**Remote pan and tilt camera head for a crane**

**Who needs it**
- We hire out camera cranes with crews, and build and repair our own equipment. The operator stands at a desk; the camera hangs from the crane's tip.
- Volume: 60 a year.

**What it must do**
- Carry a 15 kg camera at up to 120°/s in pan and tilt, reaching full speed in 0.5 s.
- Turn ±180° on both axes with cameras reaching 300 mm from the tilt axis and 200 mm wide.
- Let the crew balance cameras whose centre of gravity lies 70 to 130 mm above the mounting plate, and up to 25 mm fore or aft. Accept 20 mm of remaining error.
- Withstand crane movements of 0.5 g.

**Interfaces**
- Crane tip: fits a 110 mm gap, with a 12 mm pivot hole and, 90 mm from it, an 8 mm hole for the levelling wire. Include the connecting arm.
- Our other rigs grip a 60 mm round in a clamp 50 mm high.
- Camera: 3/8-16 UNC screws.
- Supply: 24 V DC, 88 W running, over up to 30 m of cable. This includes 36 W at 12 V for the camera. Video and lens control also pass through.

**Limits**
- At most 10 kg with connecting arm and camera quick-release, without camera.
- Without connecting arm, camera and quick-release, fits a case 850 x 440 x 250 mm inside.
- Works outdoors in rain.

**Safety and service**
- No single loosened clamp may drop the head or camera.
- A stop cuts motor power without losing position; the camera must not fall quickly.
- Drives and electronics can be changed on location with hand tools.

**Cost and making**
- Aim: 4,500 euros each, with at most 2,000 euros of one-off tooling.
- We have a general workshop and the usual local suppliers: casting, moulding, printing, sheet metal, machining, gear cutting, welding, finishing and electronics assembly.

---

**1. What the camera asks of each axis**

I treat the camera as a 15 kg block, 600 mm long and 250 mm high. Its inertia is 15 x (0.6² + 0.25²) / 12 = 0.53 kg m². Reaching 120°/s in 0.5 s takes 0.53 x 4.2 = 2.2 N m. A 20 mm balance error adds 15 x 9.81 x 0.02 = 2.9 N m, so the camera asks 5.1 N m of the tilt axis.

Pan also turns about 6 kg of arm and cradle. Taken at 0.2 m, these bring the accelerating torque to 3.2 N m. A 0.5 g sideways crane movement adds up to 5.9 N m. I aim for 5.5 N m continuous and 10 N m peak on both axes.

**2. One upright, because of the case**

A yoke would hold the camera from both sides. A second upright 200 mm from the pan axis would make the head 287 + 220 = 507 mm wide, and the case allows 440. One upright gives 397 mm.

- The upright stands 200 mm from the pan axis, leaving 117 mm between the camera's centre and the cradle's guide.
- The top bar's centre is 410 mm above the tilt axis. The pan drive's lowest point is then 348 mm above that axis.
- The arm is 60 x 40 mm aluminium box tube. The same sections in steel would add about 2.5 kg and break the mass limit.
- A 45° slope joins bar and upright. Its underside holds the sockets, facing away from rain. The socket window opens the section, so this tube has 5 mm walls against 2.5 mm elsewhere, and a 10 mm plate welded to each side. The plates lie outside, as the connector board fills the inside.

**3. The tilt motor beside its axis**

The gearmotor is 101 mm long. In line behind the tilt shaft it would make the head at least 445 mm wide. I put it 50.25 mm above the axis and pass its gearhead through the upright, so its cover stands only 67 mm out.

**4. A fixed pan shaft, and room for its motor**

The post and hollow shaft stay still while the arm turns round them. Travel is one turn, so the leads can twist in the 22 mm bore and no slip ring is needed. The bore passes a 15 mm plug beside the 6 mm video lead.

The pan motor rides on the bar. At the tilt drive's 50.25 mm spacing its 64 mm cover would hit the hub. A 77-tooth wheel would reach far enough, but would cut the speed to 82°/s. A 13-tooth idler moves the motor to 70.65 mm, keeps the ratio and leaves 2.15 mm between cover and hub.

**5. One drive for both axes**

- A bought 24 V gearmotor gives 35 mN m through 86:1. A 17-tooth pinion and 50-tooth wheel follow. Torque is 0.035 x 86 x 0.7 x 2.94 x 0.92 = 5.7 N m, where 0.92 covers pan's two meshes. Speed is 5,300 / 253 = 21 rpm, or 126°/s.
- A strain-wave gear would have less play, but works against the cost aim.
- The wheels are acetal, which runs dry against brass and steel. Tooth stress is 147 N / (12 x 1.5 x 0.41) = 20 MPa at 5.5 N m.
- A knock on the lens could strip teeth, so each pinion runs between friction linings. They slip at 11.5 N m, where the teeth carry 42 MPa. The teeth's life, also when hot, is to be tested. Slackening the clutch frees the axis for balancing.

**6. Bearings**

The tilt bearings' centres are 32 mm apart. The camera hangs 181 mm from the inner one, so that bearing carries 147 + 147 x 181 / 32 = 980 N. A 6005 has a static rating of about 6 kN. Two 6906 bearings carry the pan load of about 200 N, spaced by the depth of the hub.

**7. Balancing without dropping anything**

- Height: the cradle slides in a 90 mm dovetail on a self-locking M10 spindle. The plate's top moves from 61 to 148 mm below the tilt axis. Two knobs lock the slide.
- Fore and aft: a dovetailed plate moves 30 mm each way under one knob.
- If the height knobs loosen, the spindle holds. If the plate knob loosens, a sprung plunger and a screw stop the plate. If the post clamp loosens, a 70 mm cap catches on its 60 mm bore. If the quick-release opens, a steel safety wire holds the camera by its handle. It passes through a 10 mm hole in the cradle's floor, and a screw link joins the eyes at its ends. The second eye is pressed after threading, as an eye won't pass the hole.

**8. Power, stop and rain**

Motors have their own supply rail. The stop cuts that rail only, so the encoders keep counting. There are no brakes; the boards short the stopped motors to slow them. A magnet in each wheel resets the count if a clutch has slipped, but only near ±180°, which tilt can't reach yet with a long camera.

Each servo board sits under its motor's cover, behind an O-ring and gasket, with a drain. Bearings are sealed; gears stay open. These can trap fingers when the desk moves the head, so a bent steel guard stands on each side of every drive, 1 mm from wheel and pinion, under the motor slide's screws. The widest gap left is 7 mm, between idler and pinion; it is to be tried with a test finger.

**How the pieces are made**

- Arm and gooseneck: sawn tube, with slope plates sawn from 40 x 10 mm flat bar, a milled post clamp and laser-cut fork legs, welded and powder coated. A cast arm would need a pattern and core box out of a small tooling allowance.
- Tilt boss: turned with stock in its bore, finished after welding so that the bearing seats are true.
- Shafts, nuts and clutch hubs: turned stainless steel. Both bearing seats of a shaft are cut in one setting.
- Post, hub discs and covers: turned aluminium, anodised.
- Gears: hobbed.
- Cradle and motor slides: milled aluminium, anodised. Slots in the motor slides set the mesh.
- Panels: laser-cut sheet. Gear guards: laser-cut and bent stainless sheet. Gaskets: laser-cut EPDM.
- Bought: gearmotors, bearings, connectors, knobs, plunger, linings, springs and safety wire.

**Assembly and service**

1. Weld the arm, finish the boss and coat.
2. Fit the limit switches, tilt bearings and shaft, then the hub discs, pan shaft and post.
3. Fit the connector panel, then the drives with their gear guards, the wheels and clutches. Set the meshes.
4. Route the leads; fit boards and covers.
5. Fit carrier, gib and cradle. Thread the safety wire through the floor and press its second eye.
6. Put the post into the gooseneck's clamp, screw on its cap and tighten the clamp. Slide in the plate, mount the camera and loop its safety wire, pass the leads through the shaft and balance.

A board comes out after its cover. A tilt drive takes longer: the cradle carrier and wheel come off first.

**Check against the brief**

- 15 kg at 120°/s: met at 24 V at the head, with 126°/s. To be tested at 30 m. With motor cores of 0.75 mm² both loaded motors would lose about 2.7 V in the cable and reach only 126 x 21.3 / 24 = 112°/s. The crane cable therefore has motor cores of 2.5 mm², which make it heavier, and they end in thin tails for the M12 plugs, as larger ones wouldn't pass the pan shaft. With about 0.9 V lost, 126 x 23.1 / 24 = 121°/s is too close to 120 to go untested.
- Full speed in 0.5 s with 20 mm of error: not fully shown, 5.1 N m for the camera and about 1 N m for cradle and motor rotor, against a peak of 10 at low speed but only 5.7 at 126°/s. The motor's curve must settle it.
- ±180° with a 300 mm camera: met in pan, about 30 mm clear of the fork, but missed in tilt. The frame clears it, but a long camera meets the hanging leads at about 55°. The desk must set narrower limits until the leads run through the hollow tilt shaft, with the carrier opened in front of it and the cradle upright's 94 mm window lengthened by 9 mm above and 2 mm below. Its 18 mm bore won't pass a 15 mm plug beside a 5 mm lead, so plugs must go on after threading.
- Camera width: met by the frame, 110 mm free at the height knobs against 100. The camera's leads and safety wire hang in that gap and must be tied clear of a wide camera.
- Balance range: met, 61 to 148 mm in height against 70 to 130, and 30 mm each way against 25. If counted from the 24 mm quick-release, the top 6 mm use part of the allowed error.
- 0.5 g: to be tested. With the tube alone I estimate 86 MPa at the slope window's corners, close to welds that soften the alloy. Welded 6061 yields at about 105 MPa, which is too little margin above people. The side plates raise the section modulus at the window from 3.8 to 9.7 cm³, which leaves 86 x 3.8 / 9.7 = 34 MPa, a third of the yield. Twist of the open section and fatigue of the welds must still be worked out.
- Mass: to be checked. The budget is 6.5 + 2.1 + 0.35 = 8.95 kg, with slope plates, gear guards and safety wire; the head may come out 0.4 kg heavier, which makes 9.35 kg.
- Case: met, 759 x 397 x about 180 mm with the cradle at its lowest, against 850 x 440 x 250.
- Crane, clamp and camera interfaces: met, by a 110 mm fork with 12 and 8 mm holes 90 mm apart, a 60 mm post over 100 mm long and 3/8-16 UNC screws. Video and lens leads pass through, to be tested over 30 m.
- Loosened clamps: met for the post, the height slide and the plate. The bought quick-release has one latch, and its hold is to be tested, so a 4 mm steel safety wire ties the camera to the cradle. It breaks at about 8 kN, 8,000 / 147 = 54 times the camera's weight. How it catches a camera that falls through its slack is to be tested.
- Stop: position is kept. The descent is to be tested; I estimate 15°/s with a 30 mm balance error.
- 88 W: just reached running at the head, 46 for motors, 3 for logic and 39 for the camera supply. The 30 m cable loses about 7 W more; whether the supply gives 95 W is to be asked. Short peaks are higher.
- Rain: to be tested.
- Hand-tool service: to be timed.
- Cost: not costed. Quotes must show 4,500 euros each at 60 a year, and 2,000 for tooling. Bought gearmotors, shared drive parts and welded tube serve it.

Besides the missed tilt range, one trade-off and one failed check remain. Gearhead and open gears leave about half a degree of play. At peak torque the mesh presses on the gearhead shaft with 284 N, above its 250 N rating. It needs a stronger gearhead or an outer bearing before release, and short peaks then need a life test.

The model that follows has neither the stronger gearhead or outer bearing nor the camera leads' way through the tilt shaft yet, and its release waits for both. The route from the sockets to the shaft's outer end has to be worked out, and the carrier's opening and the cradle upright's longer window.

design.py (build123d, millimetres) builds the pieces and their assembly, and ends with product, the parts list, where each made piece names the folder of its shop programs. Its other words: bodies: what moves as one, the first standing still; joins: how the copies of a body hold; joints: a tree, each at 0 in the pose drawn; stops: copies that meet at the end of a range; loops: pins that close a linkage; couples: gears, screws, belts and cables; cables: drawn only; order: each copy with the way it comes from, and how far; show: about six seconds of the product at work; stands: false if it is held, hung or bolted down; mounted: what a wall, door or bench holds; yearly: how many are made in a year; spec: the ratings, loads, sizes and flows of such a product; drives: what moves each axis; tools: tool points with their payload; tolerances: datums, sizes and fits that matter, by piece. Part 1 of 3:

FILE: design.py
"""Two-axis underslung remote camera head, with the crane's gooseneck as its stand and a broadcast camera as its load."""

import math

from build123d import *


# ---------------------------------------------------------------- standards
PITCH = {3: 0.5, 4: 0.7, 5: 0.8, 6: 1.0, 8: 1.25, 10: 1.5}
CORE = {3: 2.5, 4: 3.3, 5: 4.2, 6: 5.0, 8: 6.8, 10: 8.5}
CLEAR = {3: 3.4, 4: 4.5, 5: 5.5, 6: 6.6, 8: 9.0, 10: 11.0}
CAP_HEAD = {3: 5.5, 4: 7.0, 5: 8.5, 6: 10.0}  # ISO 4762
COUNTERBORE = {4: 8.0, 5: 10.0, 6: 11.0}
SINK = {3: 6.92, 4: 9.16, 5: 11.4}  # ISO 10642 heads, 0.1 under the face
SUNK = 0.1
WASHER_T = 0.8  # ISO 7089 M4
DOWEL_D, DOWEL_L = 4, 10  # ISO 2338
DOWEL_PRESS, DOWEL_SLIP, DOWEL_DRILL, DOWEL_REAM = DOWEL_D - 0.02, DOWEL_D + 0.02, 3.9, 6
BEARING_BORE, BEARING_OD, BEARING_W = 25, 47, 12  # tilt: 6005-2RS
PAN_BEARING_BORE, PAN_BEARING_W = 30, 9  # pan: 6906-2RS, of the same outside diameter
BEARING_SEAT = BEARING_OD - 0.02  # N7 in aluminium
INNER_SHOULDER, PAN_INNER_SHOULDER, OUTER_SHOULDER = 31, 34, 42  # each touches one ring only
RIVET_NUT_D, RIVET_NUT_L = 5, 9  # M3 blind rivet nut with a flush head
GASKET_T, GASKET_GAP = 1, 0.8  # EPDM sheet, squeezed 20%

# ---------------------------------------------------------------- axes and arm
BAR_H = 410  # centre of the top bar over the tilt axis
REACH = 200  # centre of the upright from the pan axis
ARM_W, ARM_D, ARM_R = 40, 60, 2
ARM_WALL = 2.5
SLOPE_WALL = 5  # the window opens the slope's section, which the camera twists as the crane swings
SLOPE_PLATE_T = 10  # welded to each side of the slope: 34 MPa at the window's corners instead of 86
FACE = ARM_W / 2
SLOPE = 45
SLOPE_RUN = 108
SLOPE_L = SLOPE_RUN / math.cos(math.radians(SLOPE))
BAR_START, BAR_END = SLOPE_RUN - REACH, 107
UPRIGHT_START, UPRIGHT_END = -52, BAR_H - SLOPE_RUN
END_CAP_T, END_CAP_DEPTH = 3, 12
TIE_BASE_AT, TIE_BASE_W, TIE_BASE_H = (228, -15), 19, 4  # on the upright's inner face

# ---------------------------------------------------------------- gears; s is the distance from the arm's inner face
# The acetal teeth carry 20 MPa at 5.5 N m, 36 at 10 N m and 42 where the clutch slips.
MODULE = 1.5
WHEEL_TEETH, PINION_TEETH, IDLER_TEETH = 50, 17, 13
SHIFT = {WHEEL_TEETH: 0, PINION_TEETH: 0, IDLER_TEETH: 0.3}  # keeps the small idler free of undercut
BACKLASH = {WHEEL_TEETH: 0.08, PINION_TEETH: 0.04, IDLER_TEETH: 0.04}  # a hot wheel takes 0.07; the motor slide and the idler stud set each mesh
MESH_R = {teeth: MODULE * (teeth / 2 + shift) for teeth, shift in SHIFT.items()}
TILT_MOTOR = MESH_R[WHEEL_TEETH] + MESH_R[PINION_TEETH]
IDLER_AT = MESH_R[WHEEL_TEETH] + MESH_R[IDLER_TEETH]
IDLER_U = -MESH_R[IDLER_TEETH] - MESH_R[PINION_TEETH]
PAN_MOTOR = IDLER_AT - IDLER_U
WHEEL_S, WHEEL_W, WHEEL_BORE = 21, 12, 38
WHEEL_PCD, WHEEL_POCKET_D, WHEEL_POCKET = 52, 9.5, 6.8
WHEEL_SLOT_L = 4.8  # fits the dowel across and lets the wheel grow with heat
PINION_BORE = 14
IDLER_JOURNAL, IDLER_BORE, IDLER_BUSH_L = 8, 10, 12
MAGNET_D, MAGNET_SEAT, MAGNET_H, MAGNET_R = 6, 5.9, 3, 29.5  # in the wheel's back; it meets the limit switch half a turn from the middle
SWITCH_D, SWITCH_PITCH, SWITCH_L, SWITCH_S, SWITCH_R, SWITCH_ANGLE = 5, 0.5, 25, 15, 33, 30  # reed switch, screwed into the arm's wall

# ---------------------------------------------------------------- drive, the same on both axes
GEARHEAD_RATIO = 86
MOTOR_D, GEARHEAD_L, MOTOR_L, ENCODER_L = 32, 48, 42, 11
GEARHEAD_PCD, GEARHEAD_PILOT, OUTPUT_D, OUTPUT_L = 26, 20, 8, 20  # 32 mm planetary gearhead face
GEARHEAD_S = 15  # its face is 12 mm from the middle of the mesh, which presses with 156 N at the rated torque
GEARHEAD_POCKET_D, PILOT_SEAT = MOTOR_D + 0.4, GEARHEAD_PILOT + 0.04  # the slide closes the arm's opening all round the gearhead
PAN_SLIDE, TILT_SLIDE, SLIDE_T = (-32, 34), (-18, 32), 18
SLIDE_W, SLIDE_R = 56, 4
MESH_OUT, MESH_IN = 3.5, 0.5  # travel of the motor slide
SLIDE_SCREWS = [(u, y) for u in (-10, 10) for y in (-22, 22)]
MOTOR_WAY_W, NOTCH_W, NOTCH_TO = 34, 12, 25  # openings for the gearhead and, under the cover, for the leads
STUD_PILOT_D, STUD_PILOT, STUD_D, STUD_TAP = 8, 2, 14, 13
STUD_TRAVEL = 0.5  # in its slot, toward the pinion; the tooth load acts across the slot
IDLER_FLOAT = 0.2  # at each end
STUD_SHOULDER = WHEEL_S - SLIDE_T - IDLER_FLOAT
STUD_L = STUD_SHOULDER + WHEEL_W + 2 * IDLER_FLOAT
END_WASHER_D, END_WASHER_T = 12, 3
GUARD_T, GUARD_BEND, GUARD_H, GUARD_Y, GUARD_FOOT = 1, 0.8, 17, 15.3, 27  # the gear guard's wall stands 1 mm from the pinion, and below the clutch nut's pin holes
GUARD_END, GUARD_FOOT_L, GUARD_FOOT_W = 36.95, 32, 9  # the wall ends this far from the wheel's axis, 1 mm from its teeth

# Slip clutch: 740 N x 0.3 x 2 linings x 9 mm = 4 N m at the pinion. The nut sets it to slip at 11.5 N m at the axis, and slackens it for balancing.
HUB_D, HUB_FLANGE, HUB_L, HUB_PITCH, HUB_THREAD_L = 22, 1.5, 23, 1, 6.5
LINING_T, KEYED_T = 1, 1.5
CLUTCH_BORE = PINION_BORE + 0.2  # of the linings, the keyed washer and the spring
SPRING_D, SPRING_T, SPRING_H = 28, 0.8, 1.05  # pressed from 1.8 onto the flat of its curve: 0.2 mm of wear costs a tenth of its force
TANG_W, TANG_L = 12, 8  # two flats key the clutch washer, so that slipping can't turn the nut
CLUTCH_NUT_D, CLUTCH_NUT_H, TOMMY_D, TOMMY_DEPTH, TOMMY_ANGLES = 29, 5, 3, 4, (90, 180, 270)  # turned from the side with a pin
CROSS_PIN_D, CROSS_PIN_L, CROSS_PIN_WALL = 3, 12, 0.6  # ISO 8752 spring pin; the pinion covers its ends
CROSS_PIN_S = WHEEL_S + WHEEL_W / 2
HUB_S = WHEEL_S - LINING_T - HUB_FLANGE
KEYED_S = WHEEL_S + WHEEL_W + LINING_T
CLUTCH_NUT_S = KEYED_S + KEYED_T + SPRING_H

COVER_D, COVER_H, COVER_WALL, COVER_LID, COVER_EDGE = 64, 67, 2, 2.5, 2
COVER_BORE = COVER_D - 2 * COVER_WALL
BASE_FLANGE, BASE_H, BASE_BORE = 2, 13, 40
BASE_GASKET_D = 56  # in a recess, so that the base's rim bears on the arm
COVER_MOUTH, COVER_MOUTH_L = 61, 6.2  # wider than the O-ring, which the screw holes pass without touching
COVER_DRAIN_D, COVER_DRAIN_Z = 2, 13  # underneath on the tilt drive, behind the hub disc on the pan drive
BASE_SPIGOT = COVER_BORE - 0.1
SEAL_CORD, SEAL_GROOVE_D, SEAL_GROOVE_Z, SEAL_GROOVE_W = 1.5, 57.6, 9.2, 2.1  # O-ring 56 x 1.5, squeezed 19%, behind the cover's screws
COVER_SCREW_Z = 6
POST_CIRCLE, POST_ANGLES, POST_L = 23.5, (0, 140, -140), 45  # board posts
BOARD_T = 1.6
SERVO_BOARD_D, BOARD_HOLE = 57, 3.2
BUS_HEADER_AT, MOTOR_HEADER_AT, SWITCH_HEADER_AT = (-23, -1.25), (0, 22.5), (7, -22.5)  # on the servo board
BRIDGE_AT, GAP_PAD_W = (5, 12), 18  # the motor driver, and the soft pad that leads its heat into the cover
GAP_PAD_T = COVER_H - COVER_LID - BASE_H - POST_L - BOARD_T  # the 6 mm pad as the cover squeezes it
HEADER_PITCH, HEADER_H, HEADER_D, MATED_H = 2.5, 7, 5.75, 9.8  # JST XH

# ---------------------------------------------------------------- pan joint
DISC_D, DISC_CUT = 80, 36.5
UPPER_DISC_H, LOWER_DISC_H = 24, 16
DISC_PILOT_D, DISC_PILOT = 46, 2.5
DISC_SCREWS = [(x, y) for x in (-22, 22) for y in (-22, 22)]
DISC_POCKET = 6
SLEEVE_HOLE, SLEEVE_L = 9, ARM_W - ARM_WALL
PAN_SHIM_T = 0.5  # 0.1 to 1, gauged from the spacer's end to the disc's shoulder before the upper bearing goes in
PAN_SPAN = ARM_W + UPPER_DISC_H + LOWER_DISC_H  # over both bearings
POST_D, POST_H, POST_BORE, POST_NOSE, POST_FLOOR = 60, 106, 52.5, 2, 16
POST_SEAT = PAN_BEARING_BORE + 0.04  # slides on the shaft
POST_THREAD, POST_PITCH, POST_THREAD_L = 54, 1.5, 12
POST_SCREW_Z, POST_SCREW_SEAT, POST_SCREW_L = 9, 24.5, 12  # keys the post to a flat on the shaft
CAP_D, CAP_T, CAP_BORE, CAP_THREAD_L = 70, 5, 44, 10
FLANGE_D, FLANGE_T = 60, 4
NUT_PITCH, NUT_H, NUT_SLOT_W, NUT_SLOT = 1, 12, 4, 2.5  # slotted round nuts for a peg socket
PAN_THREAD, PAN_NUT_D, PAN_LOCKS = 28, 42, [(-17.5, 0), (17.5, 0)]  # two set screws lock the nut on the post's floor
PAN_BORE, PAN_FLARE, PAN_THROAT = 22, 34, 27  # passes the M12 plug beside the video cable
PAN_SEAT = PAN_SPAN + POST_FLOOR - 0.5
PAN_SHAFT_L = PAN_SPAN + POST_FLOOR + NUT_H + 2
PAN_FLAT, PAN_FLAT_L = 13.5, 8
PAN_FLANGE = LOWER_DISC_H - WHEEL_S  # the wheel's seat, from the shaft's shoulder
PAN_SEAT_D, SEAT_D = PAN_BEARING_BORE - 0.005, BEARING_BORE - 0.005
RELIEF_W, RELIEF, THREAD_RELIEF = 2, 0.4, 1.4 * NUT_PITCH

# ---------------------------------------------------------------- tilt joint
BOSS_D, BOSS_OUT = 53, 5
BOSS_L = ARM_W + BOSS_OUT
BOSS_LIP = 2  # the shoulder that the inner bearing is pressed to
TILT_SPAN = BOSS_L - 1  # over both bearings
TILT_GAP, TILT_SEAT = TILT_SPAN - 2 * BEARING_W, TILT_SPAN - 0.5
RING_BORE, RING_SEAT, SPACER_D = 38, 26, 30
TILT_BORE, TILT_HUB_D = 18, 36
NUT_THREAD, NUT_D, NUT_SCREW_Z = 24, 30, 4.5
TILT_SHAFT_L = TILT_SPAN + NUT_H + 3
TILT_FLANGE = BOSS_OUT - WHEEL_S
CARRIER_S, CARRIER_PCD, CARRIER_PILOT_D, CARRIER_PILOT = 43, 30, 22, 2
TILT_NOSE = BOSS_OUT - CARRIER_S
CARRIER_TAP = 11

# ---------------------------------------------------------------- cradle
# With 15 kg on the lined slide (friction 0.15) the greased spindle pulls 360 N, which takes 0.3 N m at the thumb wheel.
DOVETAIL = 60
RAIL_PLAY, KEEL_PLAY = 0.05, 0.2  # the first is set by the gib, the second is a side and leaves room for the hard anodising; the locks take up both
FLANK = 1 / math.tan(math.radians(DOVETAIL))
CARRIER_TOP, NUT_BLOCK_FOOT = 24, -22
CARRIER_FOOT, CARRIER_T, CARRIER_BASE, CARRIER_FRONT, CARRIER_WAIST, CARRIER_REAR, CARRIER_R = -66, 20, 7, 57, 35, 42, 3
GUIDE_L, GUIDE_X, GUIDE_H = CARRIER_TOP - CARRIER_FOOT, (CARRIER_TOP + CARRIER_FOOT) / 2, CARRIER_T - CARRIER_BASE
LINER_T, LINER_W, LINER_Y, LINER_Z = 0.5, 10, 22, 8  # two strips on the carrier's base and one on each flank
RAIL_T, RAIL_TOP = 12, 60
RAIL_W, RAIL_LAND = 56, 3
RAIL_X = CARRIER_S + CARRIER_BASE + LINER_T + FACE - REACH  # the cradle upright's back
RAIL_WINDOW_W, RAIL_WINDOW = 24, (-58, 36)
GIB_T, GIB_ROOM, GIB_SEAT, GIB_Z = 5, 0.3, 3, 7  # the seats are flats for the screws' tips
GIB_FACE = RAIL_W / 2 + (RAIL_LAND + LINER_T) * FLANK + LINER_T / math.sin(math.radians(DOVETAIL))  # the gib and the groove, at the carrier's base
GROOVE_FRONT, GROOVE_REAR = GIB_FACE + RAIL_PLAY, GIB_FACE + GIB_T + GIB_ROOM
GIB_SCREWS = {4: (-40, 40), 6: (-25, 25)}  # M4 set screws adjust the gib, M6 knobs lock it
GIB_SCREW_L, LOCK_STUD, KNOB_H = 12, 16, 16
SPINDLE_D, SPINDLE_L, SPINDLE_Y, SPINDLE_IN, SPINDLE_TAP = 10, 160, 47, 2.5, 20
SPINDLE_X = RAIL_X + SPINDLE_IN
LUG_W, LUG_H, LUG_REAR, LUG_SCREW_Y, LUG_POCKET, LUG_TAP = 17, 14, 28, 18, 4.5, 12
DROP = 118  # the floor's top under the tilt axis
FLOOR_T, FLOOR_D, FLOOR_LEFT, FLOOR_R, FLOOR_FILLET = 15, 80, -142, 2, 8
FLOOR_EAR_TO, FLOOR_EAR_Y = -112, 62
FLOOR_SCREWS_Y, FLOOR_DOWELS_Y, FLOOR_POCKET, FLOOR_TAP = (-18, 0, 18), (-9, 9), 7, 14
LIGHTENING_X, LIGHTENING_Y, LIGHTENING_L, LIGHTENING_W, LIGHTENING_DEPTH, LIGHTENING_R = -66, 18.5, 60, 31, 11, 6
SAFETY_HOLE_D, SAFETY_HOLE_AT = 10, (-105, 28)  # passes the camera's 4 mm safety wire, whose second eye is pressed after threading
JOURNAL_D, BUSH_OD, BUSH_L, BUSH_FLANGE_D, BUSH_FLANGE = 10, 12, 6, 18, 1
THRUST_BORE, THRUST_OD, THRUST_W = 8, 22, 7  # the cradle hangs on a 608-2RS
THRUST_SEAT, THRUST_RELIEF_D, THRUST_RELIEF = THRUST_OD - 0.02, 19, 0.5
THUMB_D, THUMB_H, THUMB_TOP, THUMB_NECK_D, THUMB_THREAD, THUMB_SCREW_TAP = 20, 25, 78, 14, 14, 9
THUMB_NECK = DROP - BUSH_FLANGE - THUMB_TOP - 0.2
THUMB_SHOULDER = DROP + FLOOR_T - THRUST_W - THUMB_TOP
THUMB_L = THUMB_SHOULDER + THRUST_W - 0.2
LOCK_NUT_H = 5  # ISO 4035 M10
CLIP_X, CLIP_Z, CLIP_TAIL, CLIP_BORE, CLIP_T, CLIP_TAP = -131, -5, 12, 8, 1.5, 6
PLATE_W, PLATE_L, PLATE_T, PLATE_R = 100, 180, 6, 6
KEEL_HALF, KEEL_H, KEEL_L, KEEL_GAP, KEEL_GROOVE = 28, 3.8, 130, 20, 4  # the plate's dovetail
KEEL_LEAD_W, KEEL_LEAD_L = 4, 7  # its nose finds the groove from 2 mm aside
CAMERA_SLOT_W, CAMERA_SLOT_L = 10, 120  # for 3/8-16 UNC camera screws
CAMERA_SCREWS_Y, CAMERA_THREAD, CAMERA_PITCH = (-15, 45), 9.525, 25.4 / 16
PAD_L, PAD_W, PAD_T, PAD_R, PAD_PLAY = 48, 36, 4, 4, 0.3
PAD_SCREWS, PAD_SHOULDER_D, PAD_SHOULDER_L, PAD_POCKET = [(-17, 0), (17, 0)], 4, 5, 3  # keep the pad captive and let it lift
PLATE_TRAVEL, STOP_X = 30, 41
CATCH_THREAD, CATCH_PITCH, CATCH_PIN, CATCH_OUT, CATCH_STROKE = 8, 1, 5, 3.5, 5  # the stop knob is a sprung plunger
RAMP_ANGLE = 30  # on the floor's rear edge: it lifts the plunger as the plate slides in
RAMP_L = CATCH_OUT / math.tan(math.radians(RAMP_ANGLE))
STOP_KNOB_Y = -(FLOOR_D / 2 + PLATE_TRAVEL + CATCH_PIN / 2)
STOP_SCREW_Y = FLOOR_D / 2 + PLATE_TRAVEL + CAP_HEAD[4] / 2
TILT_Z = DROP + KEEL_H + PAD_T + LOCK_STUD + KNOB_H  # the tilt axis over the head's lowest point
HEIGHT_RANGE = [CARRIER_TOP - RAIL_TOP, THUMB_TOP - LOCK_NUT_H + NUT_BLOCK_FOOT]

# ---------------------------------------------------------------- sockets
PANEL_AT, PANEL_L, PANEL_W, PANEL_T, PANEL_R = -2, 112, 54, 2, 4
PANEL_SCREWS = [(x, y) for x in (-50.5, 50.5) for y in (-20, 20)]
PANEL_WINDOW_L, PANEL_WINDOW_W, WINDOW_R = 90, 48, 8
# Fixing threads of M12 and M8 round connectors (IEC 61076-2) and of insulated 75 ohm BNC (1/2-28 UNEF). Whatever is live has sleeves, and no lead fits a wrong socket.
SOCKET_THREAD = {"inlet": (12, 1), "outlet": (16, 1.5), "video": (12.7, 25.4 / 28), "lens": (8, 1)}
SOCKET_FLAT, SOCKET_PLAY, SOCKET_NUT_H = 0.7, 0.15, 3  # a flat keys each socket in its D-shaped hole, and its nut is outside
PANEL_SOCKETS = {"main": ("inlet", 7, 12), "video": ("video", 7, -14), "camera": ("outlet", -28, 11), "camera video": ("video", -28, -14)}
SOCKET_DEPTH, SOCKET_FLANGE, SOCKET_OUT, PLUG_MOUTH, PLUG_LENGTH = 12, 2, 12.5, 5, 42
PLUG_SEAT = SOCKET_OUT - PLUG_MOUTH
STANDOFFS, STANDOFF_D = [(x, y) for x in (-39, 39) for y in (-18, 18)], 4.2
LINK_BOARD_L, LINK_BOARD_W, LINK_BOARD_R = 86, 44, 3
LINK_HEADERS = {"pan": (38.5, 0), "tilt": (-38.5, 0)}
LOOP_R, LOOP_ROOM = 12.5, 2.4  # bend of the bus cables' slack, and its centre line from the slope's walls
LOOP_Y, LOOP_Z = ARM_D / 2 - SLOPE_WALL - LOOP_ROOM, FACE - SLOPE_WALL - LOOP_ROOM
NECK_PANEL_AT, NECK_PANEL_L, NECK_PANEL_W, NECK_PANEL_H, NECK_PANEL_BEND = 170, 32, 80, 34, 2  # an angle behind the strut
NECK_PANEL_SCREWS = [(x, y) for x in (12, 26) for y in (-33, 33)]
NECK_SOCKETS, COUPLER_Z = {"main": ("outlet", -24), "video": ("video", 3), "lens": ("lens", 26)}, 20  # the head's leads plug in above, the crane's below
SLEEVE_AT, SLEEVE_D, SLEEVE_H = (-110, 8, 162), 13, 25  # binds the camera's three leads

# ---------------------------------------------------------------- gooseneck
BOOM = 21  # the boom's line, from straight behind the camera
NECK_W, NECK_H, NECK_WALL, NECK_R = 110, 50, 3, 3
NECK_START, NECK_CORNER, NECK_BEND, STRUT_L = 44, 178, 68, 312
CLAMP_D, CLAMP_FLANGE, CLAMP_FILLET = 74, 9, 11
EAR_TO, EAR_W, EAR_H, EAR_R, SLIT, CLAMP_BOLT_X = 62, 38, 28, 3, 2, -49
NUT_TRAP_L, NUT_TRAP_W, NUT_TRAP_R, NUT_TRAP = 17, 13.4, 3.5, 3  # holds the ISO 4032 M8 nut by its flats, so that the lever alone draws the clamp shut
LEG_W, LEG_T, LEG_LAP, LEG_L = 44, 6, 70, 167
PIVOT_D, WIRE_HOLE_D, WIRE_HOLE_AT = 12, 8, 55  # the crane's pivot bolt and levelling wire

# ---------------------------------------------------------------- camera, from the tilt axis
CAMERA_BOTTOM = PLATE_T - DROP
LENS_H, HOOD_FRONT = 20, -280
CAMERA_SOCKETS = {"camera": (-84, 40, 10), "camera video": (-84, 60, 10), "lens": (-84, 20, 10)}
BALANCE_H = 8  # the camera's centre of gravity, which balances the cradle

LOW = (Align.CENTER, Align.CENTER, Align.MIN)
HIGH = (Align.CENTER, Align.CENTER, Align.MAX)
FLIP = Rot(180, 0, 0)


# ================================================================ helpers
def polar(radius, degrees):
    return radius * math.cos(math.radians(degrees)), radius * math.sin(math.radians(degrees))


def facing(point, normal):
    """A place whose z axis is the normal."""
    return Location(Plane(origin=point, z_dir=normal))


def section(*corners):
    """Half section of a turned piece as (radius, z) points, from corners (diameter, z) or (diameter, z, chamfer)."""
    plain, points = [Vector(c[0] / 2, c[1]) for c in corners], []
    for k, corner in enumerate(corners):
        neighbours = (plain[k - 1], plain[(k + 1) % len(plain)])
        points += [plain[k] + (n - plain[k]).normalized() * corner[2] for n in neighbours] if len(corner) > 2 else [plain[k]]
    return [(round(p.X, 4), round(p.Y, 4)) for p in points]


def ring(bore, outside, length, chamfer=0.3):
    return section((bore, 0, chamfer), (outside, 0, chamfer), (outside, length, chamfer), (bore, length, chamfer))


def profile(points, plane=Plane.XZ):
    with BuildSketch(plane) as sketch:
        with BuildLine():
            Polyline(*points, close=True)
        make_face()
    return sketch.sketch


def tapped(size, depth):
    """A blind tapped hole at each place, drilled three pitches deeper."""
    Cylinder(size / 2, depth, align=HIGH, mode=Mode.SUBTRACT)
    Cylinder(CORE[size] / 2, depth + 3 * PITCH[size], align=HIGH, mode=Mode.SUBTRACT)


def drilled(diameter, depth):
    Cylinder(diameter / 2, depth, align=HIGH, mode=Mode.SUBTRACT)


def reamed(diameter):
    """A blind dowel hole at each place, drilled deeper than it is reamed."""
    drilled(diameter, DOWEL_REAM)
    drilled(DOWEL_DRILL, DOWEL_REAM + 1)


def on(z, points):
    return Locations(*[(x, y, z) for x, y in points])


def under(z, points):
    return Locations(*[Pos(x, y, z) * FLIP for x, y in points])


def box_section(width, height, wall, radius, x):
    with BuildSketch(Plane.YZ.offset(x)) as sketch:
        RectangleRounded(width, height, radius)
        Rectangle(width - 2 * wall, height - 2 * wall, mode=Mode.SUBTRACT)
    return sketch.sketch


def mitred_tube(width, height, wall, radius, start, end, start_mitre=0, end_mitre=0):
    """Box tube along x; a mitre leaves the top wall the longer one."""
    extrude(box_section(width, height, wall, radius, start - height), end - start + 2 * height, dir=(1, 0, 0))
    for x, way, mitre in ((start, 1, start_mitre), (end, -1, end_mitre)):
        along, up = polar(1, mitre)
        split(bisect_by=Plane(origin=(x, 0, 0), z_dir=(way * along, 0, up)), keep=Keep.TOP)


def gear_outline(teeth):
    """Involute spur gear, 20 degrees, with a tooth on +x."""
    pressure = math.radians(20)
    pitch = MODULE * teeth / 2
    base, tip, root = pitch * math.cos(pressure), MESH_R[teeth] + MODULE, MESH_R[teeth] - 1.25 * MODULE
    involute = lambda angle: math.tan(angle) - angle
    at_pitch = (MODULE * (math.pi / 2 + 2 * SHIFT[teeth] * math.tan(pressure)) - BACKLASH[teeth]) / (2 * pitch) + involute(pressure)
    half = lambda radius: math.degrees(at_pitch - involute(math.acos(min(1, base / radius))))
    foot = max(base, root + 0.25 * MODULE)
    flank = [(radius, half(radius)) for radius in (foot, MESH_R[teeth], tip)]
    heel, step = half(foot) + math.degrees(0.2 * MODULE / root), 360 / teeth
    with BuildSketch() as sketch:
        with BuildLine():
            for middle in (k * step for k in range(teeth)):
                for side in (-1, 1):
                    Line(polar(root, middle + side * heel), polar(foot, middle + side * flank[0][1]))
                    ThreePointArc(*[polar(radius, middle + side * angle) for radius, angle in flank])
                Line(polar(tip, middle - flank[2][1]), polar(tip, middle + flank[2][1]))
                Line(polar(root, middle + heel), polar(root, middle + step - heel))
        make_face()
    return sketch.sketch


def lead_notch(at, side):
    with BuildSketch() as sketch:
        with Locations((at + side * NOTCH_TO / 2, 0)):
            SlotOverall(NOTCH_TO, NOTCH_W)
    return sketch.sketch


def drive_openings(at, notch_side):
    """Cuts the arm for a gearhead and its screws, for the leads on the cover's side, and for the limit switch on the wheel's."""
    with BuildSketch() as way:
        with Locations((at + MESH_OUT / 2, 0)):
            SlotCenterToCenter(MESH_OUT, MOTOR_WAY_W)
        with Locations(*[(at + u, y) for u, y in SLIDE_SCREWS]):
            Circle(CLEAR[4] / 2)
    extrude(way.sketch, FACE, both=True, mode=Mode.SUBTRACT)
    extrude(lead_notch(at, notch_side), FACE, mode=Mode.SUBTRACT)
    with under(-FACE, [SWITCH_HOLE]):
        drilled(SWITCH_D, ARM_WALL)


def socket_hole(kind):
    """D-shaped, with its flat toward +x."""
    size = SOCKET_THREAD[kind][0] + 2 * SOCKET_PLAY
    with BuildSketch() as sketch:
        Circle(size / 2)
        with Locations((-SOCKET_FLAT, 0)):
            Rectangle(size, 2 * size, mode=Mode.INTERSECT)
    return sketch.sketch


WHEEL_SCREWS = [polar(WHEEL_PCD / 2, a) for a in (45, 135, 225, 315)]
WHEEL_DOWEL = (WHEEL_PCD / 2, 0)
GEARHEAD_SCREWS = [polar(GEARHEAD_PCD / 2, a) for a in (45, 135, 225, 315)]
CARRIER_SCREWS = [polar(CARRIER_PCD / 2, a) for a in (45, 135, 225, 315)]
CARRIER_DOWEL = (CARRIER_PCD / 2, 0)
BOARD_POSTS = [polar(POST_CIRCLE, a) for a in POST_ANGLES]
MAGNET_AT, SWITCH_AT = polar(MAGNET_R, SWITCH_ANGLE + 180), polar(SWITCH_R, SWITCH_ANGLE)
SWITCH_HOLE = polar(SWITCH_R, -SWITCH_ANGLE)  # as seen from the cover's side


# ================================================================ gooseneck
def make_neck_beam():
    with BuildPart() as beam:
        mitred_tube(NECK_W, NECK_H, NECK_WALL, NECK_R, NECK_START, NECK_CORNER, end_mitre=NECK_BEND / 2)
    return beam.part


def make_neck_strut():
    with BuildPart() as strut:
        mitred_tube(NECK_W, NECK_H, NECK_WALL, NECK_R, 0, STRUT_L, start_mitre=NECK_BEND / 2)
        with on(NECK_H / 2, [(NECK_PANEL_AT + x, y) for x, y in NECK_PANEL_SCREWS]):
            drilled(RIVET_NUT_D, NECK_WALL)
    return strut.part


def fork_leg_outline():
    with BuildSketch() as sketch:
        with Locations(((LEG_L - LEG_LAP) / 2, 0)):
            SlotOverall(LEG_L + LEG_LAP, LEG_W)
    return sketch.sketch


def make_fork_leg():
    with BuildPart() as leg:
        extrude(fork_leg_outline(), LEG_T)
        with Locations((LEG_L - LEG_W / 2, 0, LEG_T)):
            Hole(PIVOT_D / 2)
        with Locations((WIRE_HOLE_AT, 0, LEG_T)):
            Hole(WIRE_HOLE_D / 2)
    return leg.part


def clamp_outline(ears):
    with BuildSketch() as sketch:
        Circle(CLAMP_D / 2)
        with Locations((NECK_START - CLAMP_FLANGE / 2, 0)):
            RectangleRounded(CLAMP_FLANGE, NECK_W, NECK_R)
        with Locations((NECK_START / 2, 0)):
            Rectangle(NECK_START, CLAMP_D)
        fillet([v for v in sketch.vertices() if abs(v.X - NECK_START + CLAMP_FLANGE) < 0.01 and abs(abs(v.Y) - CLAMP_D / 2) < 0.01], CLAMP_FILLET)
        if ears:
            with Locations((-EAR_TO / 2, 0)):
                RectangleRounded(EAR_TO, EAR_W, EAR_R)
            fillet([v for v in sketch.vertices() if v.X < 0 and abs(math.hypot(v.X, v.Y) - CLAMP_D / 2) < 0.01], CLAMP_FILLET)
    return sketch.sketch


def make_post_clamp():
    with BuildPart() as clamp:
        extrude(clamp_outline(False), NECK_H / 2, both=True)
        extrude(clamp_outline(True), EAR_H / 2, both=True)
        Hole(POST_D / 2)
        with Locations((-EAR_TO, 0, 0)):
            Box(2 * EAR_TO, SLIT, NECK_H, mode=Mode.SUBTRACT)
        with Locations(facing((CLAMP_BOLT_X, EAR_W / 2, 0), (0, 1, 0))):
            drilled(CLEAR[8], EAR_W)
        with BuildSketch(Plane.XZ.offset(-EAR_W / 2)):
            with Locations((CLAMP_BOLT_X, 0)):
                RectangleRounded(NUT_TRAP_L, NUT_TRAP_W, NUT_TRAP_R)
        extrude(amount=NUT_TRAP, mode=Mode.SUBTRACT)
    return clamp.part


COUPLERS = {name: Pos(0, y, COUPLER_Z) * Rot(0, -90, 0) for name, (_, y) in NECK_SOCKETS.items()}


def make_neck_panel():
    with BuildPart() as panel:
        with BuildSketch(Plane.XZ) as angle:
            Polygon((0, 0), (NECK_PANEL_L, 0), (NECK_PANEL_L, PANEL_T), (PANEL_T, PANEL_T), (PANEL_T, NECK_PANEL_H), (0, NECK_PANEL_H), align=None)
            for corner, radius in ((0, NECK_PANEL_BEND + PANEL_T), (PANEL_T, NECK_PANEL_BEND)):
                fillet(angle.vertices().sort_by_distance((corner, corner))[0], radius)
        extrude(amount=NECK_PANEL_W / 2, both=True)
        fillet(panel.edges().filter_by(Axis.Z).group_by(Axis.X)[-1] + panel.edges().filter_by(Axis.X).group_by(Axis.Z)[-1], PANEL_R)
        with on(PANEL_T, NECK_PANEL_SCREWS):
            Hole(CLEAR[3] / 2)
        for name, (kind, _) in NECK_SOCKETS.items():
            extrude(COUPLERS[name] * socket_hole(kind), -PANEL_T, mode=Mode.SUBTRACT)
    return panel.part


# ================================================================ arm
def make_top_bar():
    with BuildPart() as bar:
        mitred_tube(ARM_D, ARM_W, ARM_WALL, ARM_R, BAR_START, BAR_END, start_mitre=SLOPE / 2)
        drive_openings(PAN_MOTOR, -1)
        Hole(DISC_PILOT_D / 2)
        with on(FACE, DISC_SCREWS):
            drilled(CLEAR[5], ARM_W)
            drilled(SLEEVE_HOLE, ARM_WALL)
    return bar.part


def make_slope():
    with BuildPart() as slope:
        mitred_tube(ARM_D, ARM_W, SLOPE_WALL, ARM_R, -SLOPE_L / 2, SLOPE_L / 2, SLOPE / 2, SLOPE / 2)
        with BuildSketch(Plane.XY.offset(-FACE)):
            with Locations((PANEL_AT, 0)):
                RectangleRounded(PANEL_WINDOW_L, PANEL_WINDOW_W, WINDOW_R)
                with Locations(*PANEL_SCREWS):
                    Circle(3 / 2)
        extrude(amount=SLOPE_WALL, mode=Mode.SUBTRACT)
    return slope.part


def make_slope_plate():
    """Mitred like the slope, and welded to its side."""
    lean = FACE * math.tan(math.radians(SLOPE / 2))
    with BuildPart() as plate:
        extrude(profile([(lean - SLOPE_L / 2, -FACE), (SLOPE_L / 2 - lean, -FACE), (SLOPE_L / 2 + lean, FACE), (-SLOPE_L / 2 - lean, FACE)]), SLOPE_PLATE_T / 2, both=True)
    return plate.part


def make_upright():
    with BuildPart() as upright:
        mitred_tube(ARM_D, ARM_W, ARM_WALL, ARM_R, UPRIGHT_START, UPRIGHT_END, end_mitre=SLOPE / 2)
        drive_openings(TILT_MOTOR, 1)
        Hole(BOSS_D / 2)
    return upright.part


BOSS = section((OUTER_SHOULDER, -BOSS_LIP, 0.3), (BOSS_D - 0.1, -BOSS_LIP, 0.3), (BOSS_D - 0.1, BOSS_L, 0.5), (BEARING_SEAT, BOSS_L, 0.5), (BEARING_SEAT, 0), (OUTER_SHOULDER, 0))
RING_Z = BEARING_W + TILT_GAP / 2


def make_tilt_boss():
    with BuildPart() as boss:
        revolve(profile(BOSS), Axis.Z)
        with Locations(facing((-RING_SEAT - 1, 0, RING_Z), (-1, 0, 0))):
            drilled(COUNTERBORE[4], 1)
            drilled(CLEAR[4], RING_SEAT)
    return boss.part


BEARING_RING = ring(RING_BORE, BEARING_SEAT - 0.08, TILT_GAP)


def make_bearing_ring():
    with BuildPart() as spacer:
        revolve(profile(BEARING_RING), Axis.Z)
        with Locations(facing((-BEARING_OD / 2, 0, TILT_GAP / 2), (-1, 0, 0))):
            drilled(4, BEARING_OD / 2)
    return spacer.part


# ================================================================ pan joint
def disc_section(height):
    seat = height - PAN_BEARING_W
    return section((OUTER_SHOULDER, -DISC_PILOT, 0.3), (DISC_PILOT_D - 0.04, -DISC_PILOT, 0.5), (DISC_PILOT_D - 0.04, 0), (DISC_D, 0), (DISC_D, height, 0.5),
                   (BEARING_SEAT, height, 0.5), (BEARING_SEAT, seat), (OUTER_SHOULDER, seat))


def disc_outline():
    """The flats lie flush with the bar; the third one clears the motor."""
    with BuildSketch() as sketch:
        Circle(DISC_D / 2)
        with Locations((DISC_CUT - DISC_D / 2, 0)):
            Rectangle(DISC_D, ARM_D, mode=Mode.INTERSECT)
    return sketch.sketch


def make_upper_hub_disc():
    with BuildPart() as disc:
        revolve(profile(disc_section(UPPER_DISC_H)), Axis.Z)
        extrude(disc_outline(), UPPER_DISC_H, both=True, mode=Mode.INTERSECT)
        with on(UPPER_DISC_H, DISC_SCREWS):
            CounterBoreHole(CLEAR[5] / 2, COUNTERBORE[5] / 2, DISC_POCKET)
    return disc.part


def make_lower_hub_disc():
    with BuildPart() as disc:
        revolve(profile(disc_section(LOWER_DISC_H)), Axis.Z)
        extrude(disc_outline(), LOWER_DISC_H, both=True, mode=Mode.INTERSECT)
        with on(LOWER_DISC_H, DISC_SCREWS):
            Hole(5 / 2)
        with on(LOWER_DISC_H, [SWITCH_AT]):
            Hole(CLEAR[SWITCH_D] / 2)
    return disc.part


CRUSH_SLEEVE = ring(CLEAR[5], SLEEVE_HOLE - 0.2, SLEEVE_L)
PAN_SPACER = ring(PAN_BEARING_BORE + 0.2, PAN_INNER_SHOULDER, PAN_SPAN - 2 * PAN_BEARING_W - PAN_SHIM_T)
TILT_SPACER = ring(BEARING_BORE + 0.2, SPACER_D, TILT_GAP)


def make_crush_sleeve():
    with BuildPart() as sleeve:
        revolve(profile(CRUSH_SLEEVE), Axis.Z)
    return sleeve.part


def make_pan_spacer():
    with BuildPart() as spacer:
        revolve(profile(PAN_SPACER), Axis.Z)
    return spacer.part


def make_tilt_spacer():
    with BuildPart() as spacer:
        revolve(profile(TILT_SPACER), Axis.Z)
    return spacer.part


POST = section((POST_SEAT, 0, 0.5), (PAN_INNER_SHOULDER, 0), (PAN_INNER_SHOULDER, POST_NOSE), (POST_D - 0.1, POST_NOSE, 1), (POST_D - 0.1, POST_H, 0.5),
               (POST_THREAD, POST_H), (POST_THREAD, POST_H - POST_THREAD_L), (POST_THREAD + 0.6, POST_H - POST_THREAD_L), (POST_THREAD + 0.6, POST_H - POST_THREAD_L - 3),
               (POST_BORE, POST_H - POST_THREAD_L - 3), (POST_BORE, POST_FLOOR), (POST_SEAT, POST_FLOOR, 0.5))
DRAIN_D, DRAIN_Z, DRAIN_DEPTH = 5, POST_FLOOR + 2, 5  # lets rain out of the post


def make_pan_post():
    with BuildPart() as post:
        revolve(profile(POST), Axis.Z)
        with Locations(facing((0, -POST_D / 2, POST_SCREW_Z), (0, -1, 0))):
            drilled(COUNTERBORE[5], POST_D / 2 - POST_SCREW_SEAT)
            drilled(5, POST_D / 2)
        with Locations(facing((0, POST_D / 2, DRAIN_Z), (0, 1, 0))):
            drilled(DRAIN_D, DRAIN_DEPTH)
    return post.part


POST_CAP = section((CAP_BORE, -CAP_THREAD_L, 1), (POST_THREAD, -CAP_THREAD_L, 1), (POST_THREAD, -3), (POST_THREAD - 2, -3), (POST_THREAD - 2, 0), (CAP_D, 0, 0.3),
                   (CAP_D, CAP_T, 1), (CAP_BORE, CAP_T, 3))
CAP_PINS, CAP_PIN_D, CAP_PIN_DEPTH = [(-30, 0), (30, 0)], 4, 3  # for a pin spanner


def make_post_cap():
    with BuildPart() as cap:
        revolve(profile(POST_CAP), Axis.Z)
        with on(CAP_T, CAP_PINS):
            drilled(CAP_PIN_D, CAP_PIN_DEPTH)
    return cap.part


def shaft_tail(diameter, seat, thread, length, bore):
    """From the bearing shoulder to the threaded end."""
    return [(diameter - RELIEF, 0), (diameter - RELIEF, RELIEF_W), (diameter, RELIEF_W), (diameter, seat, 0.5), (thread - THREAD_RELIEF, seat),
            (thread - THREAD_RELIEF, seat + RELIEF_W), (thread, seat + RELIEF_W), (thread, length, 0.7), (bore, length, 0.5)]


WHEEL_SEAT = WHEEL_BORE - 0.04
PAN_SHAFT = section((PAN_BORE, PAN_FLANGE, 0.3), (PAN_THROAT, PAN_FLANGE), (PAN_FLARE, PAN_FLANGE - WHEEL_W), (WHEEL_SEAT, PAN_FLANGE - WHEEL_W, 0.5), (WHEEL_SEAT, PAN_FLANGE), (FLANGE_D, PAN_FLANGE, 0.3),
                    (FLANGE_D, PAN_FLANGE + FLANGE_T, 0.3), (PAN_INNER_SHOULDER, PAN_FLANGE + FLANGE_T), (PAN_INNER_SHOULDER, 0),
                    *shaft_tail(PAN_SEAT_D, PAN_SEAT, PAN_THREAD, PAN_SHAFT_L, PAN_BORE))
TILT_SHAFT = section((TILT_BORE, TILT_NOSE - CARRIER_PILOT, 0.3), (CARRIER_PILOT_D - 0.03, TILT_NOSE - CARRIER_PILOT, 0.5), (CARRIER_PILOT_D - 0.03, TILT_NOSE), (WHEEL_SEAT, TILT_NOSE, 0.5),
                     (WHEEL_SEAT, TILT_FLANGE), (FLANGE_D, TILT_FLANGE, 0.3), (FLANGE_D, TILT_FLANGE + FLANGE_T, 0.3), (TILT_HUB_D, TILT_FLANGE + FLANGE_T), (TILT_HUB_D, -1.5, 0.5),
                     (INNER_SHOULDER, -1.5), (INNER_SHOULDER, 0), *shaft_tail(SEAT_D, TILT_SEAT, NUT_THREAD, TILT_SHAFT_L, TILT_BORE))
PAN_FLAT_Z = PAN_SPAN + POST_SCREW_Z


def make_pan_shaft():
    with BuildPart() as shaft:
        revolve(profile(PAN_SHAFT), Axis.Z)
        with under(PAN_FLANGE, WHEEL_SCREWS):
            drilled(4, FLANGE_T)
        with under(PAN_FLANGE, [WHEEL_DOWEL]):
            drilled(DOWEL_PRESS, FLANGE_T)
        with Locations((0, -PAN_FLAT - 1, PAN_FLAT_Z)):
            Box(PAN_BEARING_BORE, 2, PAN_FLAT_L, mode=Mode.SUBTRACT)
    return shaft.part


def make_tilt_shaft():
    with BuildPart() as shaft:
        revolve(profile(TILT_SHAFT), Axis.Z)
        with under(TILT_FLANGE, WHEEL_SCREWS):
            drilled(4, FLANGE_T)
        with under(TILT_FLANGE, [WHEEL_DOWEL]):
            drilled(DOWEL_PRESS, FLANGE_T)
        with under(TILT_NOSE, CARRIER_SCREWS):
            tapped(5, CARRIER_TAP)
        with under(TILT_NOSE, [CARRIER_DOWEL]):
            reamed(DOWEL_PRESS)
    return shaft.part


NUT_SLOTS = (45, 135)


def nut_section(thread, outside):
    return section((thread, 0), (outside, 0, 0.3), (outside, NUT_H, 0.5), (thread, NUT_H))


def slotted_nut(thread, outside):
    revolve(profile(nut_section(thread, outside)), Axis.Z)
    with Locations(*[Pos(0, 0, NUT_H) * Rot(0, 0, angle) for angle in NUT_SLOTS]):
        Box(outside, NUT_SLOT_W, NUT_SLOT, align=HIGH, mode=Mode.SUBTRACT)


def make_pan_nut():
    with BuildPart() as nut:
        slotted_nut(PAN_THREAD, PAN_NUT_D)
        with on(NUT_H, PAN_LOCKS):
            Hole(4 / 2)
    return nut.part


def make_shaft_nut():
    with BuildPart() as nut:
        slotted_nut(NUT_THREAD, NUT_D)
        with Locations(facing((0, NUT_D / 2, NUT_SCREW_Z), (0, 1, 0))):
            drilled(3, NUT_D / 2)
    return nut.part


# ================================================================ drive
def make_wheel():
    with BuildPart() as wheel:
        extrude(gear_outline(WHEEL_TEETH), WHEEL_W)
        Hole(WHEEL_BORE / 2)
        chamfer([e for e in wheel.edges().filter_by(GeomType.CIRCLE) if abs(e.radius - WHEEL_BORE / 2) < 0.01], 0.5)
        with on(WHEEL_W, WHEEL_SCREWS):
            CounterBoreHole(CLEAR[4] / 2, WHEEL_POCKET_D / 2, WHEEL_POCKET)
        with BuildSketch():
            with Locations(WHEEL_DOWEL):
                SlotOverall(WHEEL_SLOT_L, DOWEL_SLIP)
        extrude(amount=WHEEL_W, mode=Mode.SUBTRACT)
        with under(0, [MAGNET_AT]):
            drilled(MAGNET_SEAT, MAGNET_H + 0.1)
    return wheel.part


def make_idler():
    with BuildPart() as idler:
        extrude(gear_outline(IDLER_TEETH), WHEEL_W)
        Hole(IDLER_BORE / 2)
    return idler.part


def make_pinion():
    with BuildPart() as pinion:
        extrude(gear_outline(PINION_TEETH), WHEEL_W)
        Hole(PINION_BORE / 2)
    return pinion.part


IDLER_STUD = section((CLEAR[4], -STUD_PILOT), (STUD_PILOT_D - 0.03, -STUD_PILOT, 0.3), (STUD_PILOT_D - 0.03, 0), (STUD_D, 0, 0.3), (STUD_D, STUD_SHOULDER, 0.3),
                     (IDLER_JOURNAL - 0.03, STUD_SHOULDER), (IDLER_JOURNAL - 0.03, STUD_L, 0.3), (CLEAR[4], STUD_L))
CLUTCH_HUB = section((OUTPUT_D, 0, 0.3), (HUB_D, 0, 0.3), (HUB_D, HUB_FLANGE), (PINION_BORE - 0.03, HUB_FLANGE), (PINION_BORE - 0.03, HUB_L, 0.6), (OUTPUT_D, HUB_L, 0.3))
CLUTCH_NUT = section((PINION_BORE, 0), (CLUTCH_NUT_D, 0, 0.3), (CLUTCH_NUT_D, CLUTCH_NUT_H, 0.5), (PINION_BORE, CLUTCH_NUT_H))
END_WASHER = section((CLEAR[4], 0), (END_WASHER_D, 0, 0.3), (END_WASHER_D, END_WASHER_T, 0.5), (SINK[4], END_WASHER_T), (CLEAR[4], END_WASHER_T - (SINK[4] - CLEAR[4]) / 2))


def make_idler_stud():
    with BuildPart() as stud:
        revolve(profile(IDLER_STUD), Axis.Z)
    return stud.part


def make_clutch_hub():
    with BuildPart() as hub:
        revolve(profile(CLUTCH_HUB), Axis.Z)
        with Locations(facing((HUB_D / 2, 0, CROSS_PIN_S - HUB_S), (1, 0, 0))):
            drilled(CROSS_PIN_D, HUB_D)
        with on(HUB_L, [(0, -TANG_W), (0, TANG_W)]):
            Box(PINION_BORE, TANG_W, TANG_L, align=HIGH, mode=Mode.SUBTRACT)
    return hub.part


def make_clutch_washer():
    with BuildPart() as washer:
        Cylinder(HUB_D / 2, KEYED_T, align=LOW)
        with BuildSketch():
            Circle(CLUTCH_BORE / 2)
            Rectangle(HUB_D, TANG_W + 0.2, mode=Mode.INTERSECT)
        extrude(amount=KEYED_T, mode=Mode.SUBTRACT)
    return washer.part


def make_clutch_nut():
    with BuildPart() as nut:
        revolve(profile(CLUTCH_NUT), Axis.Z)
        with Locations(facing((CLUTCH_NUT_D / 2, 0, CLUTCH_NUT_H / 2), (1, 0, 0))):
            drilled(3, CLUTCH_NUT_D / 2)
        with Locations(*[facing((*polar(CLUTCH_NUT_D / 2, angle), CLUTCH_NUT_H / 2), polar(1, angle)) for angle in TOMMY_ANGLES]):
            drilled(TOMMY_D, TOMMY_DEPTH)
    return nut.part


def make_end_washer():
    with BuildPart() as washer:
        revolve(profile(END_WASHER), Axis.Z)
    return washer.part


SLIDE_SLOTS = [(u + (MESH_IN - MESH_OUT) / 2, y) for u, y in SLIDE_SCREWS]


def slide_outline(start, end):
    with BuildSketch() as sketch:
        with Locations(((start + end) / 2, 0)):
            RectangleRounded(end - start, SLIDE_W, SLIDE_R)
    return sketch.sketch


def slide_block(start, end):
    extrude(slide_outline(start, end), SLIDE_T)
    Cylinder(GEARHEAD_POCKET_D / 2, GEARHEAD_S, align=LOW, mode=Mode.SUBTRACT)
    Hole(PILOT_SEAT / 2)
    with on(SLIDE_T, GEARHEAD_SCREWS):
        CounterSinkHole(CLEAR[3] / 2, SINK[3] / 2, counter_sink_angle=90)
    with BuildSketch() as slots:
        with Locations(*SLIDE_SLOTS):
            SlotCenterToCenter(MESH_IN + MESH_OUT, CLEAR[4])
    extrude(slots.sketch, SLIDE_T, mode=Mode.SUBTRACT)


def make_motor_slide():
    with BuildPart() as slide:
        slide_block(*PAN_SLIDE)
        with BuildSketch(Plane.XY.offset(SLIDE_T)):
            with Locations((IDLER_U, 0)):
                SlotCenterToCenter(STUD_TRAVEL, STUD_PILOT_D)
        extrude(amount=-STUD_PILOT - 0.3, mode=Mode.SUBTRACT)
        with on(SLIDE_T, [(IDLER_U, 0)]):
            tapped(4, STUD_TAP)
    return slide.part


def make_tilt_motor_slide():
    with BuildPart() as slide:
        slide_block(*TILT_SLIDE)
    return slide.part


def gear_guard(motor_at):
    """A sheet angle under the slide screws' washers; its wall keeps fingers out of the meshes."""
    with BuildPart() as guard:
        with BuildSketch(Plane.YZ) as angle:
            Polygon((GUARD_Y, 0), (GUARD_FOOT, 0), (GUARD_FOOT, GUARD_T), (GUARD_Y + GUARD_T, GUARD_T), (GUARD_Y + GUARD_T, GUARD_H), (GUARD_Y, GUARD_H), align=None)
            for corner, radius in ((0, GUARD_BEND + GUARD_T), (GUARD_T, GUARD_BEND)):
                fillet(angle.vertices().sort_by_distance((GUARD_Y + corner, corner))[0], radius)
        extrude(amount=motor_at - GUARD_END, both=True)
        with Locations((0, GUARD_FOOT, 0)):
            Box(GUARD_FOOT_L, GUARD_FOOT_W, GUARD_T, align=(Align.CENTER, Align.MAX, Align.MIN))
        with on(GUARD_T, [place for place in SLIDE_SCREWS if place[1] > 0]):
            drilled(CLEAR[4], GUARD_T)
    return guard.part


def make_pan_guard():
    return gear_guard(PAN_MOTOR)


def make_tilt_guard():
    return gear_guard(TILT_MOTOR)


BASE_RECESS, BASE_STEP = BASE_GASKET_D + 0.4, BASE_FLANGE + COVER_MOUTH_L - 0.2
COVER_BASE = section((BASE_BORE, GASKET_GAP), (BASE_RECESS, GASKET_GAP), (BASE_RECESS, 0), (COVER_D, 0, 0.3), (COVER_D, BASE_FLANGE), (COVER_MOUTH - 0.1, BASE_FLANGE),
                     (COVER_MOUTH - 0.1, BASE_STEP), (BASE_SPIGOT, BASE_STEP), (BASE_SPIGOT, SEAL_GROOVE_Z), (SEAL_GROOVE_D, SEAL_GROOVE_Z),
                     (SEAL_GROOVE_D, SEAL_GROOVE_Z + SEAL_GROOVE_W), (BASE_SPIGOT, SEAL_GROOVE_Z + SEAL_GROOVE_W), (BASE_SPIGOT, BASE_H, 0.5), (BASE_BORE, BASE_H, 0.3))
COVER_L = COVER_H - BASE_FLANGE
DRIVE_COVER = section((COVER_MOUTH, 0, 0.4), (COVER_D, 0), (COVER_D, COVER_L, COVER_EDGE), (0, COVER_L), (0, COVER_L - COVER_LID), (COVER_BORE, COVER_L - COVER_LID, 1),
                      (COVER_BORE, COVER_MOUTH_L + 1), (COVER_MOUTH, COVER_MOUTH_L))
POST_TAP, COVER_TAP = 7, 6


def make_cover_base():
    with BuildPart() as base:
        revolve(profile(COVER_BASE), Axis.Z)
        extrude(lead_notch(0, -1), BASE_H, mode=Mode.SUBTRACT)
        with on(BASE_H, SLIDE_SCREWS):
            Hole(4 / 2)
        with on(BASE_H, BOARD_POSTS):
            tapped(3, POST_TAP)
        with Locations(*[facing((0, side * COVER_MOUTH / 2, COVER_SCREW_Z), (0, side, 0)) for side in (-1, 1)]):
            tapped(3, COVER_TAP)
    return base.part

def make_cover_gasket():
    with BuildPart() as gasket:
        Cylinder(BASE_GASKET_D / 2, GASKET_T, align=LOW)
        Hole(BASE_BORE / 2)
        extrude(lead_notch(0, -1), GASKET_T, mode=Mode.SUBTRACT)
        with on(GASKET_T, SLIDE_SCREWS):
            Hole(CLEAR[4] / 2)
    return gasket.part


def make_drive_cover():
    with BuildPart() as cover:
        revolve(profile(DRIVE_COVER), Axis.Z)
        with Locations(facing((0, COVER_D / 2, COVER_SCREW_Z - BASE_FLANGE), (0, 1, 0))):
            drilled(CLEAR[3], COVER_D)
        with Locations(facing((COVER_D / 2, 0, COVER_DRAIN_Z), (1, 0, 0))):
            drilled(COVER_DRAIN_D, 2 * COVER_WALL)
    return cover.part


def make_servo_board():
    with BuildPart() as board:
        Cylinder(SERVO_BOARD_D / 2, BOARD_T, align=LOW)
        with on(BOARD_T, BOARD_POSTS):
            Hole(BOARD_HOLE / 2)
    return board.part


def make_connector_board():
    with BuildPart() as board:
        with BuildSketch():
            RectangleRounded(LINK_BOARD_L, LINK_BOARD_W, LINK_BOARD_R)
        extrude(amount=BOARD_T)
        with on(BOARD_T, STANDOFFS):
            Hole(BOARD_HOLE / 2)
    return board.part


def make_connector_panel():
    with BuildPart() as panel:
        with BuildSketch():
            RectangleRounded(PANEL_L, PANEL_W, PANEL_R)
        extrude(amount=PANEL_T)
        with on(PANEL_T, PANEL_SCREWS):
            Hole(CLEAR[3] / 2)
        with on(PANEL_T, STANDOFFS):
            Hole(STANDOFF_D / 2)
        for kind, x, y in PANEL_SOCKETS.values():
            extrude(Pos(x, y) * socket_hole(kind), PANEL_T, mode=Mode.SUBTRACT)
    return panel.part


def make_panel_gasket():
    with BuildPart() as gasket:
        with BuildSketch():
            RectangleRounded(PANEL_L, PANEL_W, PANEL_R)
            RectangleRounded(PANEL_WINDOW_L, PANEL_WINDOW_W, WINDOW_R, mode=Mode.SUBTRACT)
        extrude(amount=GASKET_T)
        with on(GASKET_T, PANEL_SCREWS):
            Hole(CLEAR[3] / 2)
    return gasket.part


# ================================================================ cradle
def carrier_outline(inside=CARRIER_R):
    """Narrower below its nut block, where the thumb wheel rises beside it."""
    with BuildSketch() as sketch:
        Polygon((CARRIER_FOOT, -CARRIER_REAR), (CARRIER_TOP, -CARRIER_REAR), (CARRIER_TOP, CARRIER_FRONT), (NUT_BLOCK_FOOT, CARRIER_FRONT), (NUT_BLOCK_FOOT, CARRIER_WAIST),
                (CARRIER_FOOT, CARRIER_WAIST), align=None)
        fillet([v for v in sketch.vertices() if (v.X, v.Y) != (NUT_BLOCK_FOOT, CARRIER_WAIST)], CARRIER_R)
        fillet(sketch.vertices().sort_by_distance((NUT_BLOCK_FOOT, CARRIER_WAIST))[0], inside)
    return sketch.sketch


def dovetail(half, bottom, top, other=None):
    """other: the half width on the minus side, if it differs."""
    lean, other = (top - bottom) * FLANK, other or half
    return [(-other, bottom), (half, bottom), (half - lean, top), (lean - other, top)]


CARRIER_SPINDLE = CARRIER_BASE + LINER_T + SPINDLE_IN


def make_cradle_carrier():
    """Screwed to the tilt shaft; the cradle upright slides in its dovetail, and the spindle runs in its nut block."""
    with BuildPart() as carrier:
        extrude(carrier_outline(), CARRIER_T)
        extrude(profile(dovetail(GROOVE_FRONT, CARRIER_BASE, CARRIER_T, GROOVE_REAR), Plane.YZ), GUIDE_L, both=True, mode=Mode.SUBTRACT)
        with under(0, [(0, 0)]):
            drilled(CARRIER_PILOT_D, CARRIER_PILOT + 0.5)
        with under(0, [CARRIER_DOWEL]):
            drilled(DOWEL_SLIP, CARRIER_BASE)
        with on(CARRIER_BASE, CARRIER_SCREWS):
            CounterSinkHole(CLEAR[5] / 2, SINK[5] / 2, counter_sink_angle=90)
        with Locations(facing((CARRIER_TOP, SPINDLE_Y, CARRIER_SPINDLE), (1, 0, 0))):
            drilled(SPINDLE_D, CARRIER_TOP - NUT_BLOCK_FOOT)
            drilled(CLEAR[SPINDLE_D], CARRIER_TOP - NUT_BLOCK_FOOT - SPINDLE_TAP)
        for size, places in GIB_SCREWS.items():
            with Locations(*[facing((GUIDE_X + x, -CARRIER_REAR, CARRIER_BASE + GIB_Z), (0, -1, 0)) for x in places]):
                drilled(size, CARRIER_REAR / 2)
    return carrier.part


GIB_SEAT_Y = GIB_Z * FLANK - GIB_SEAT
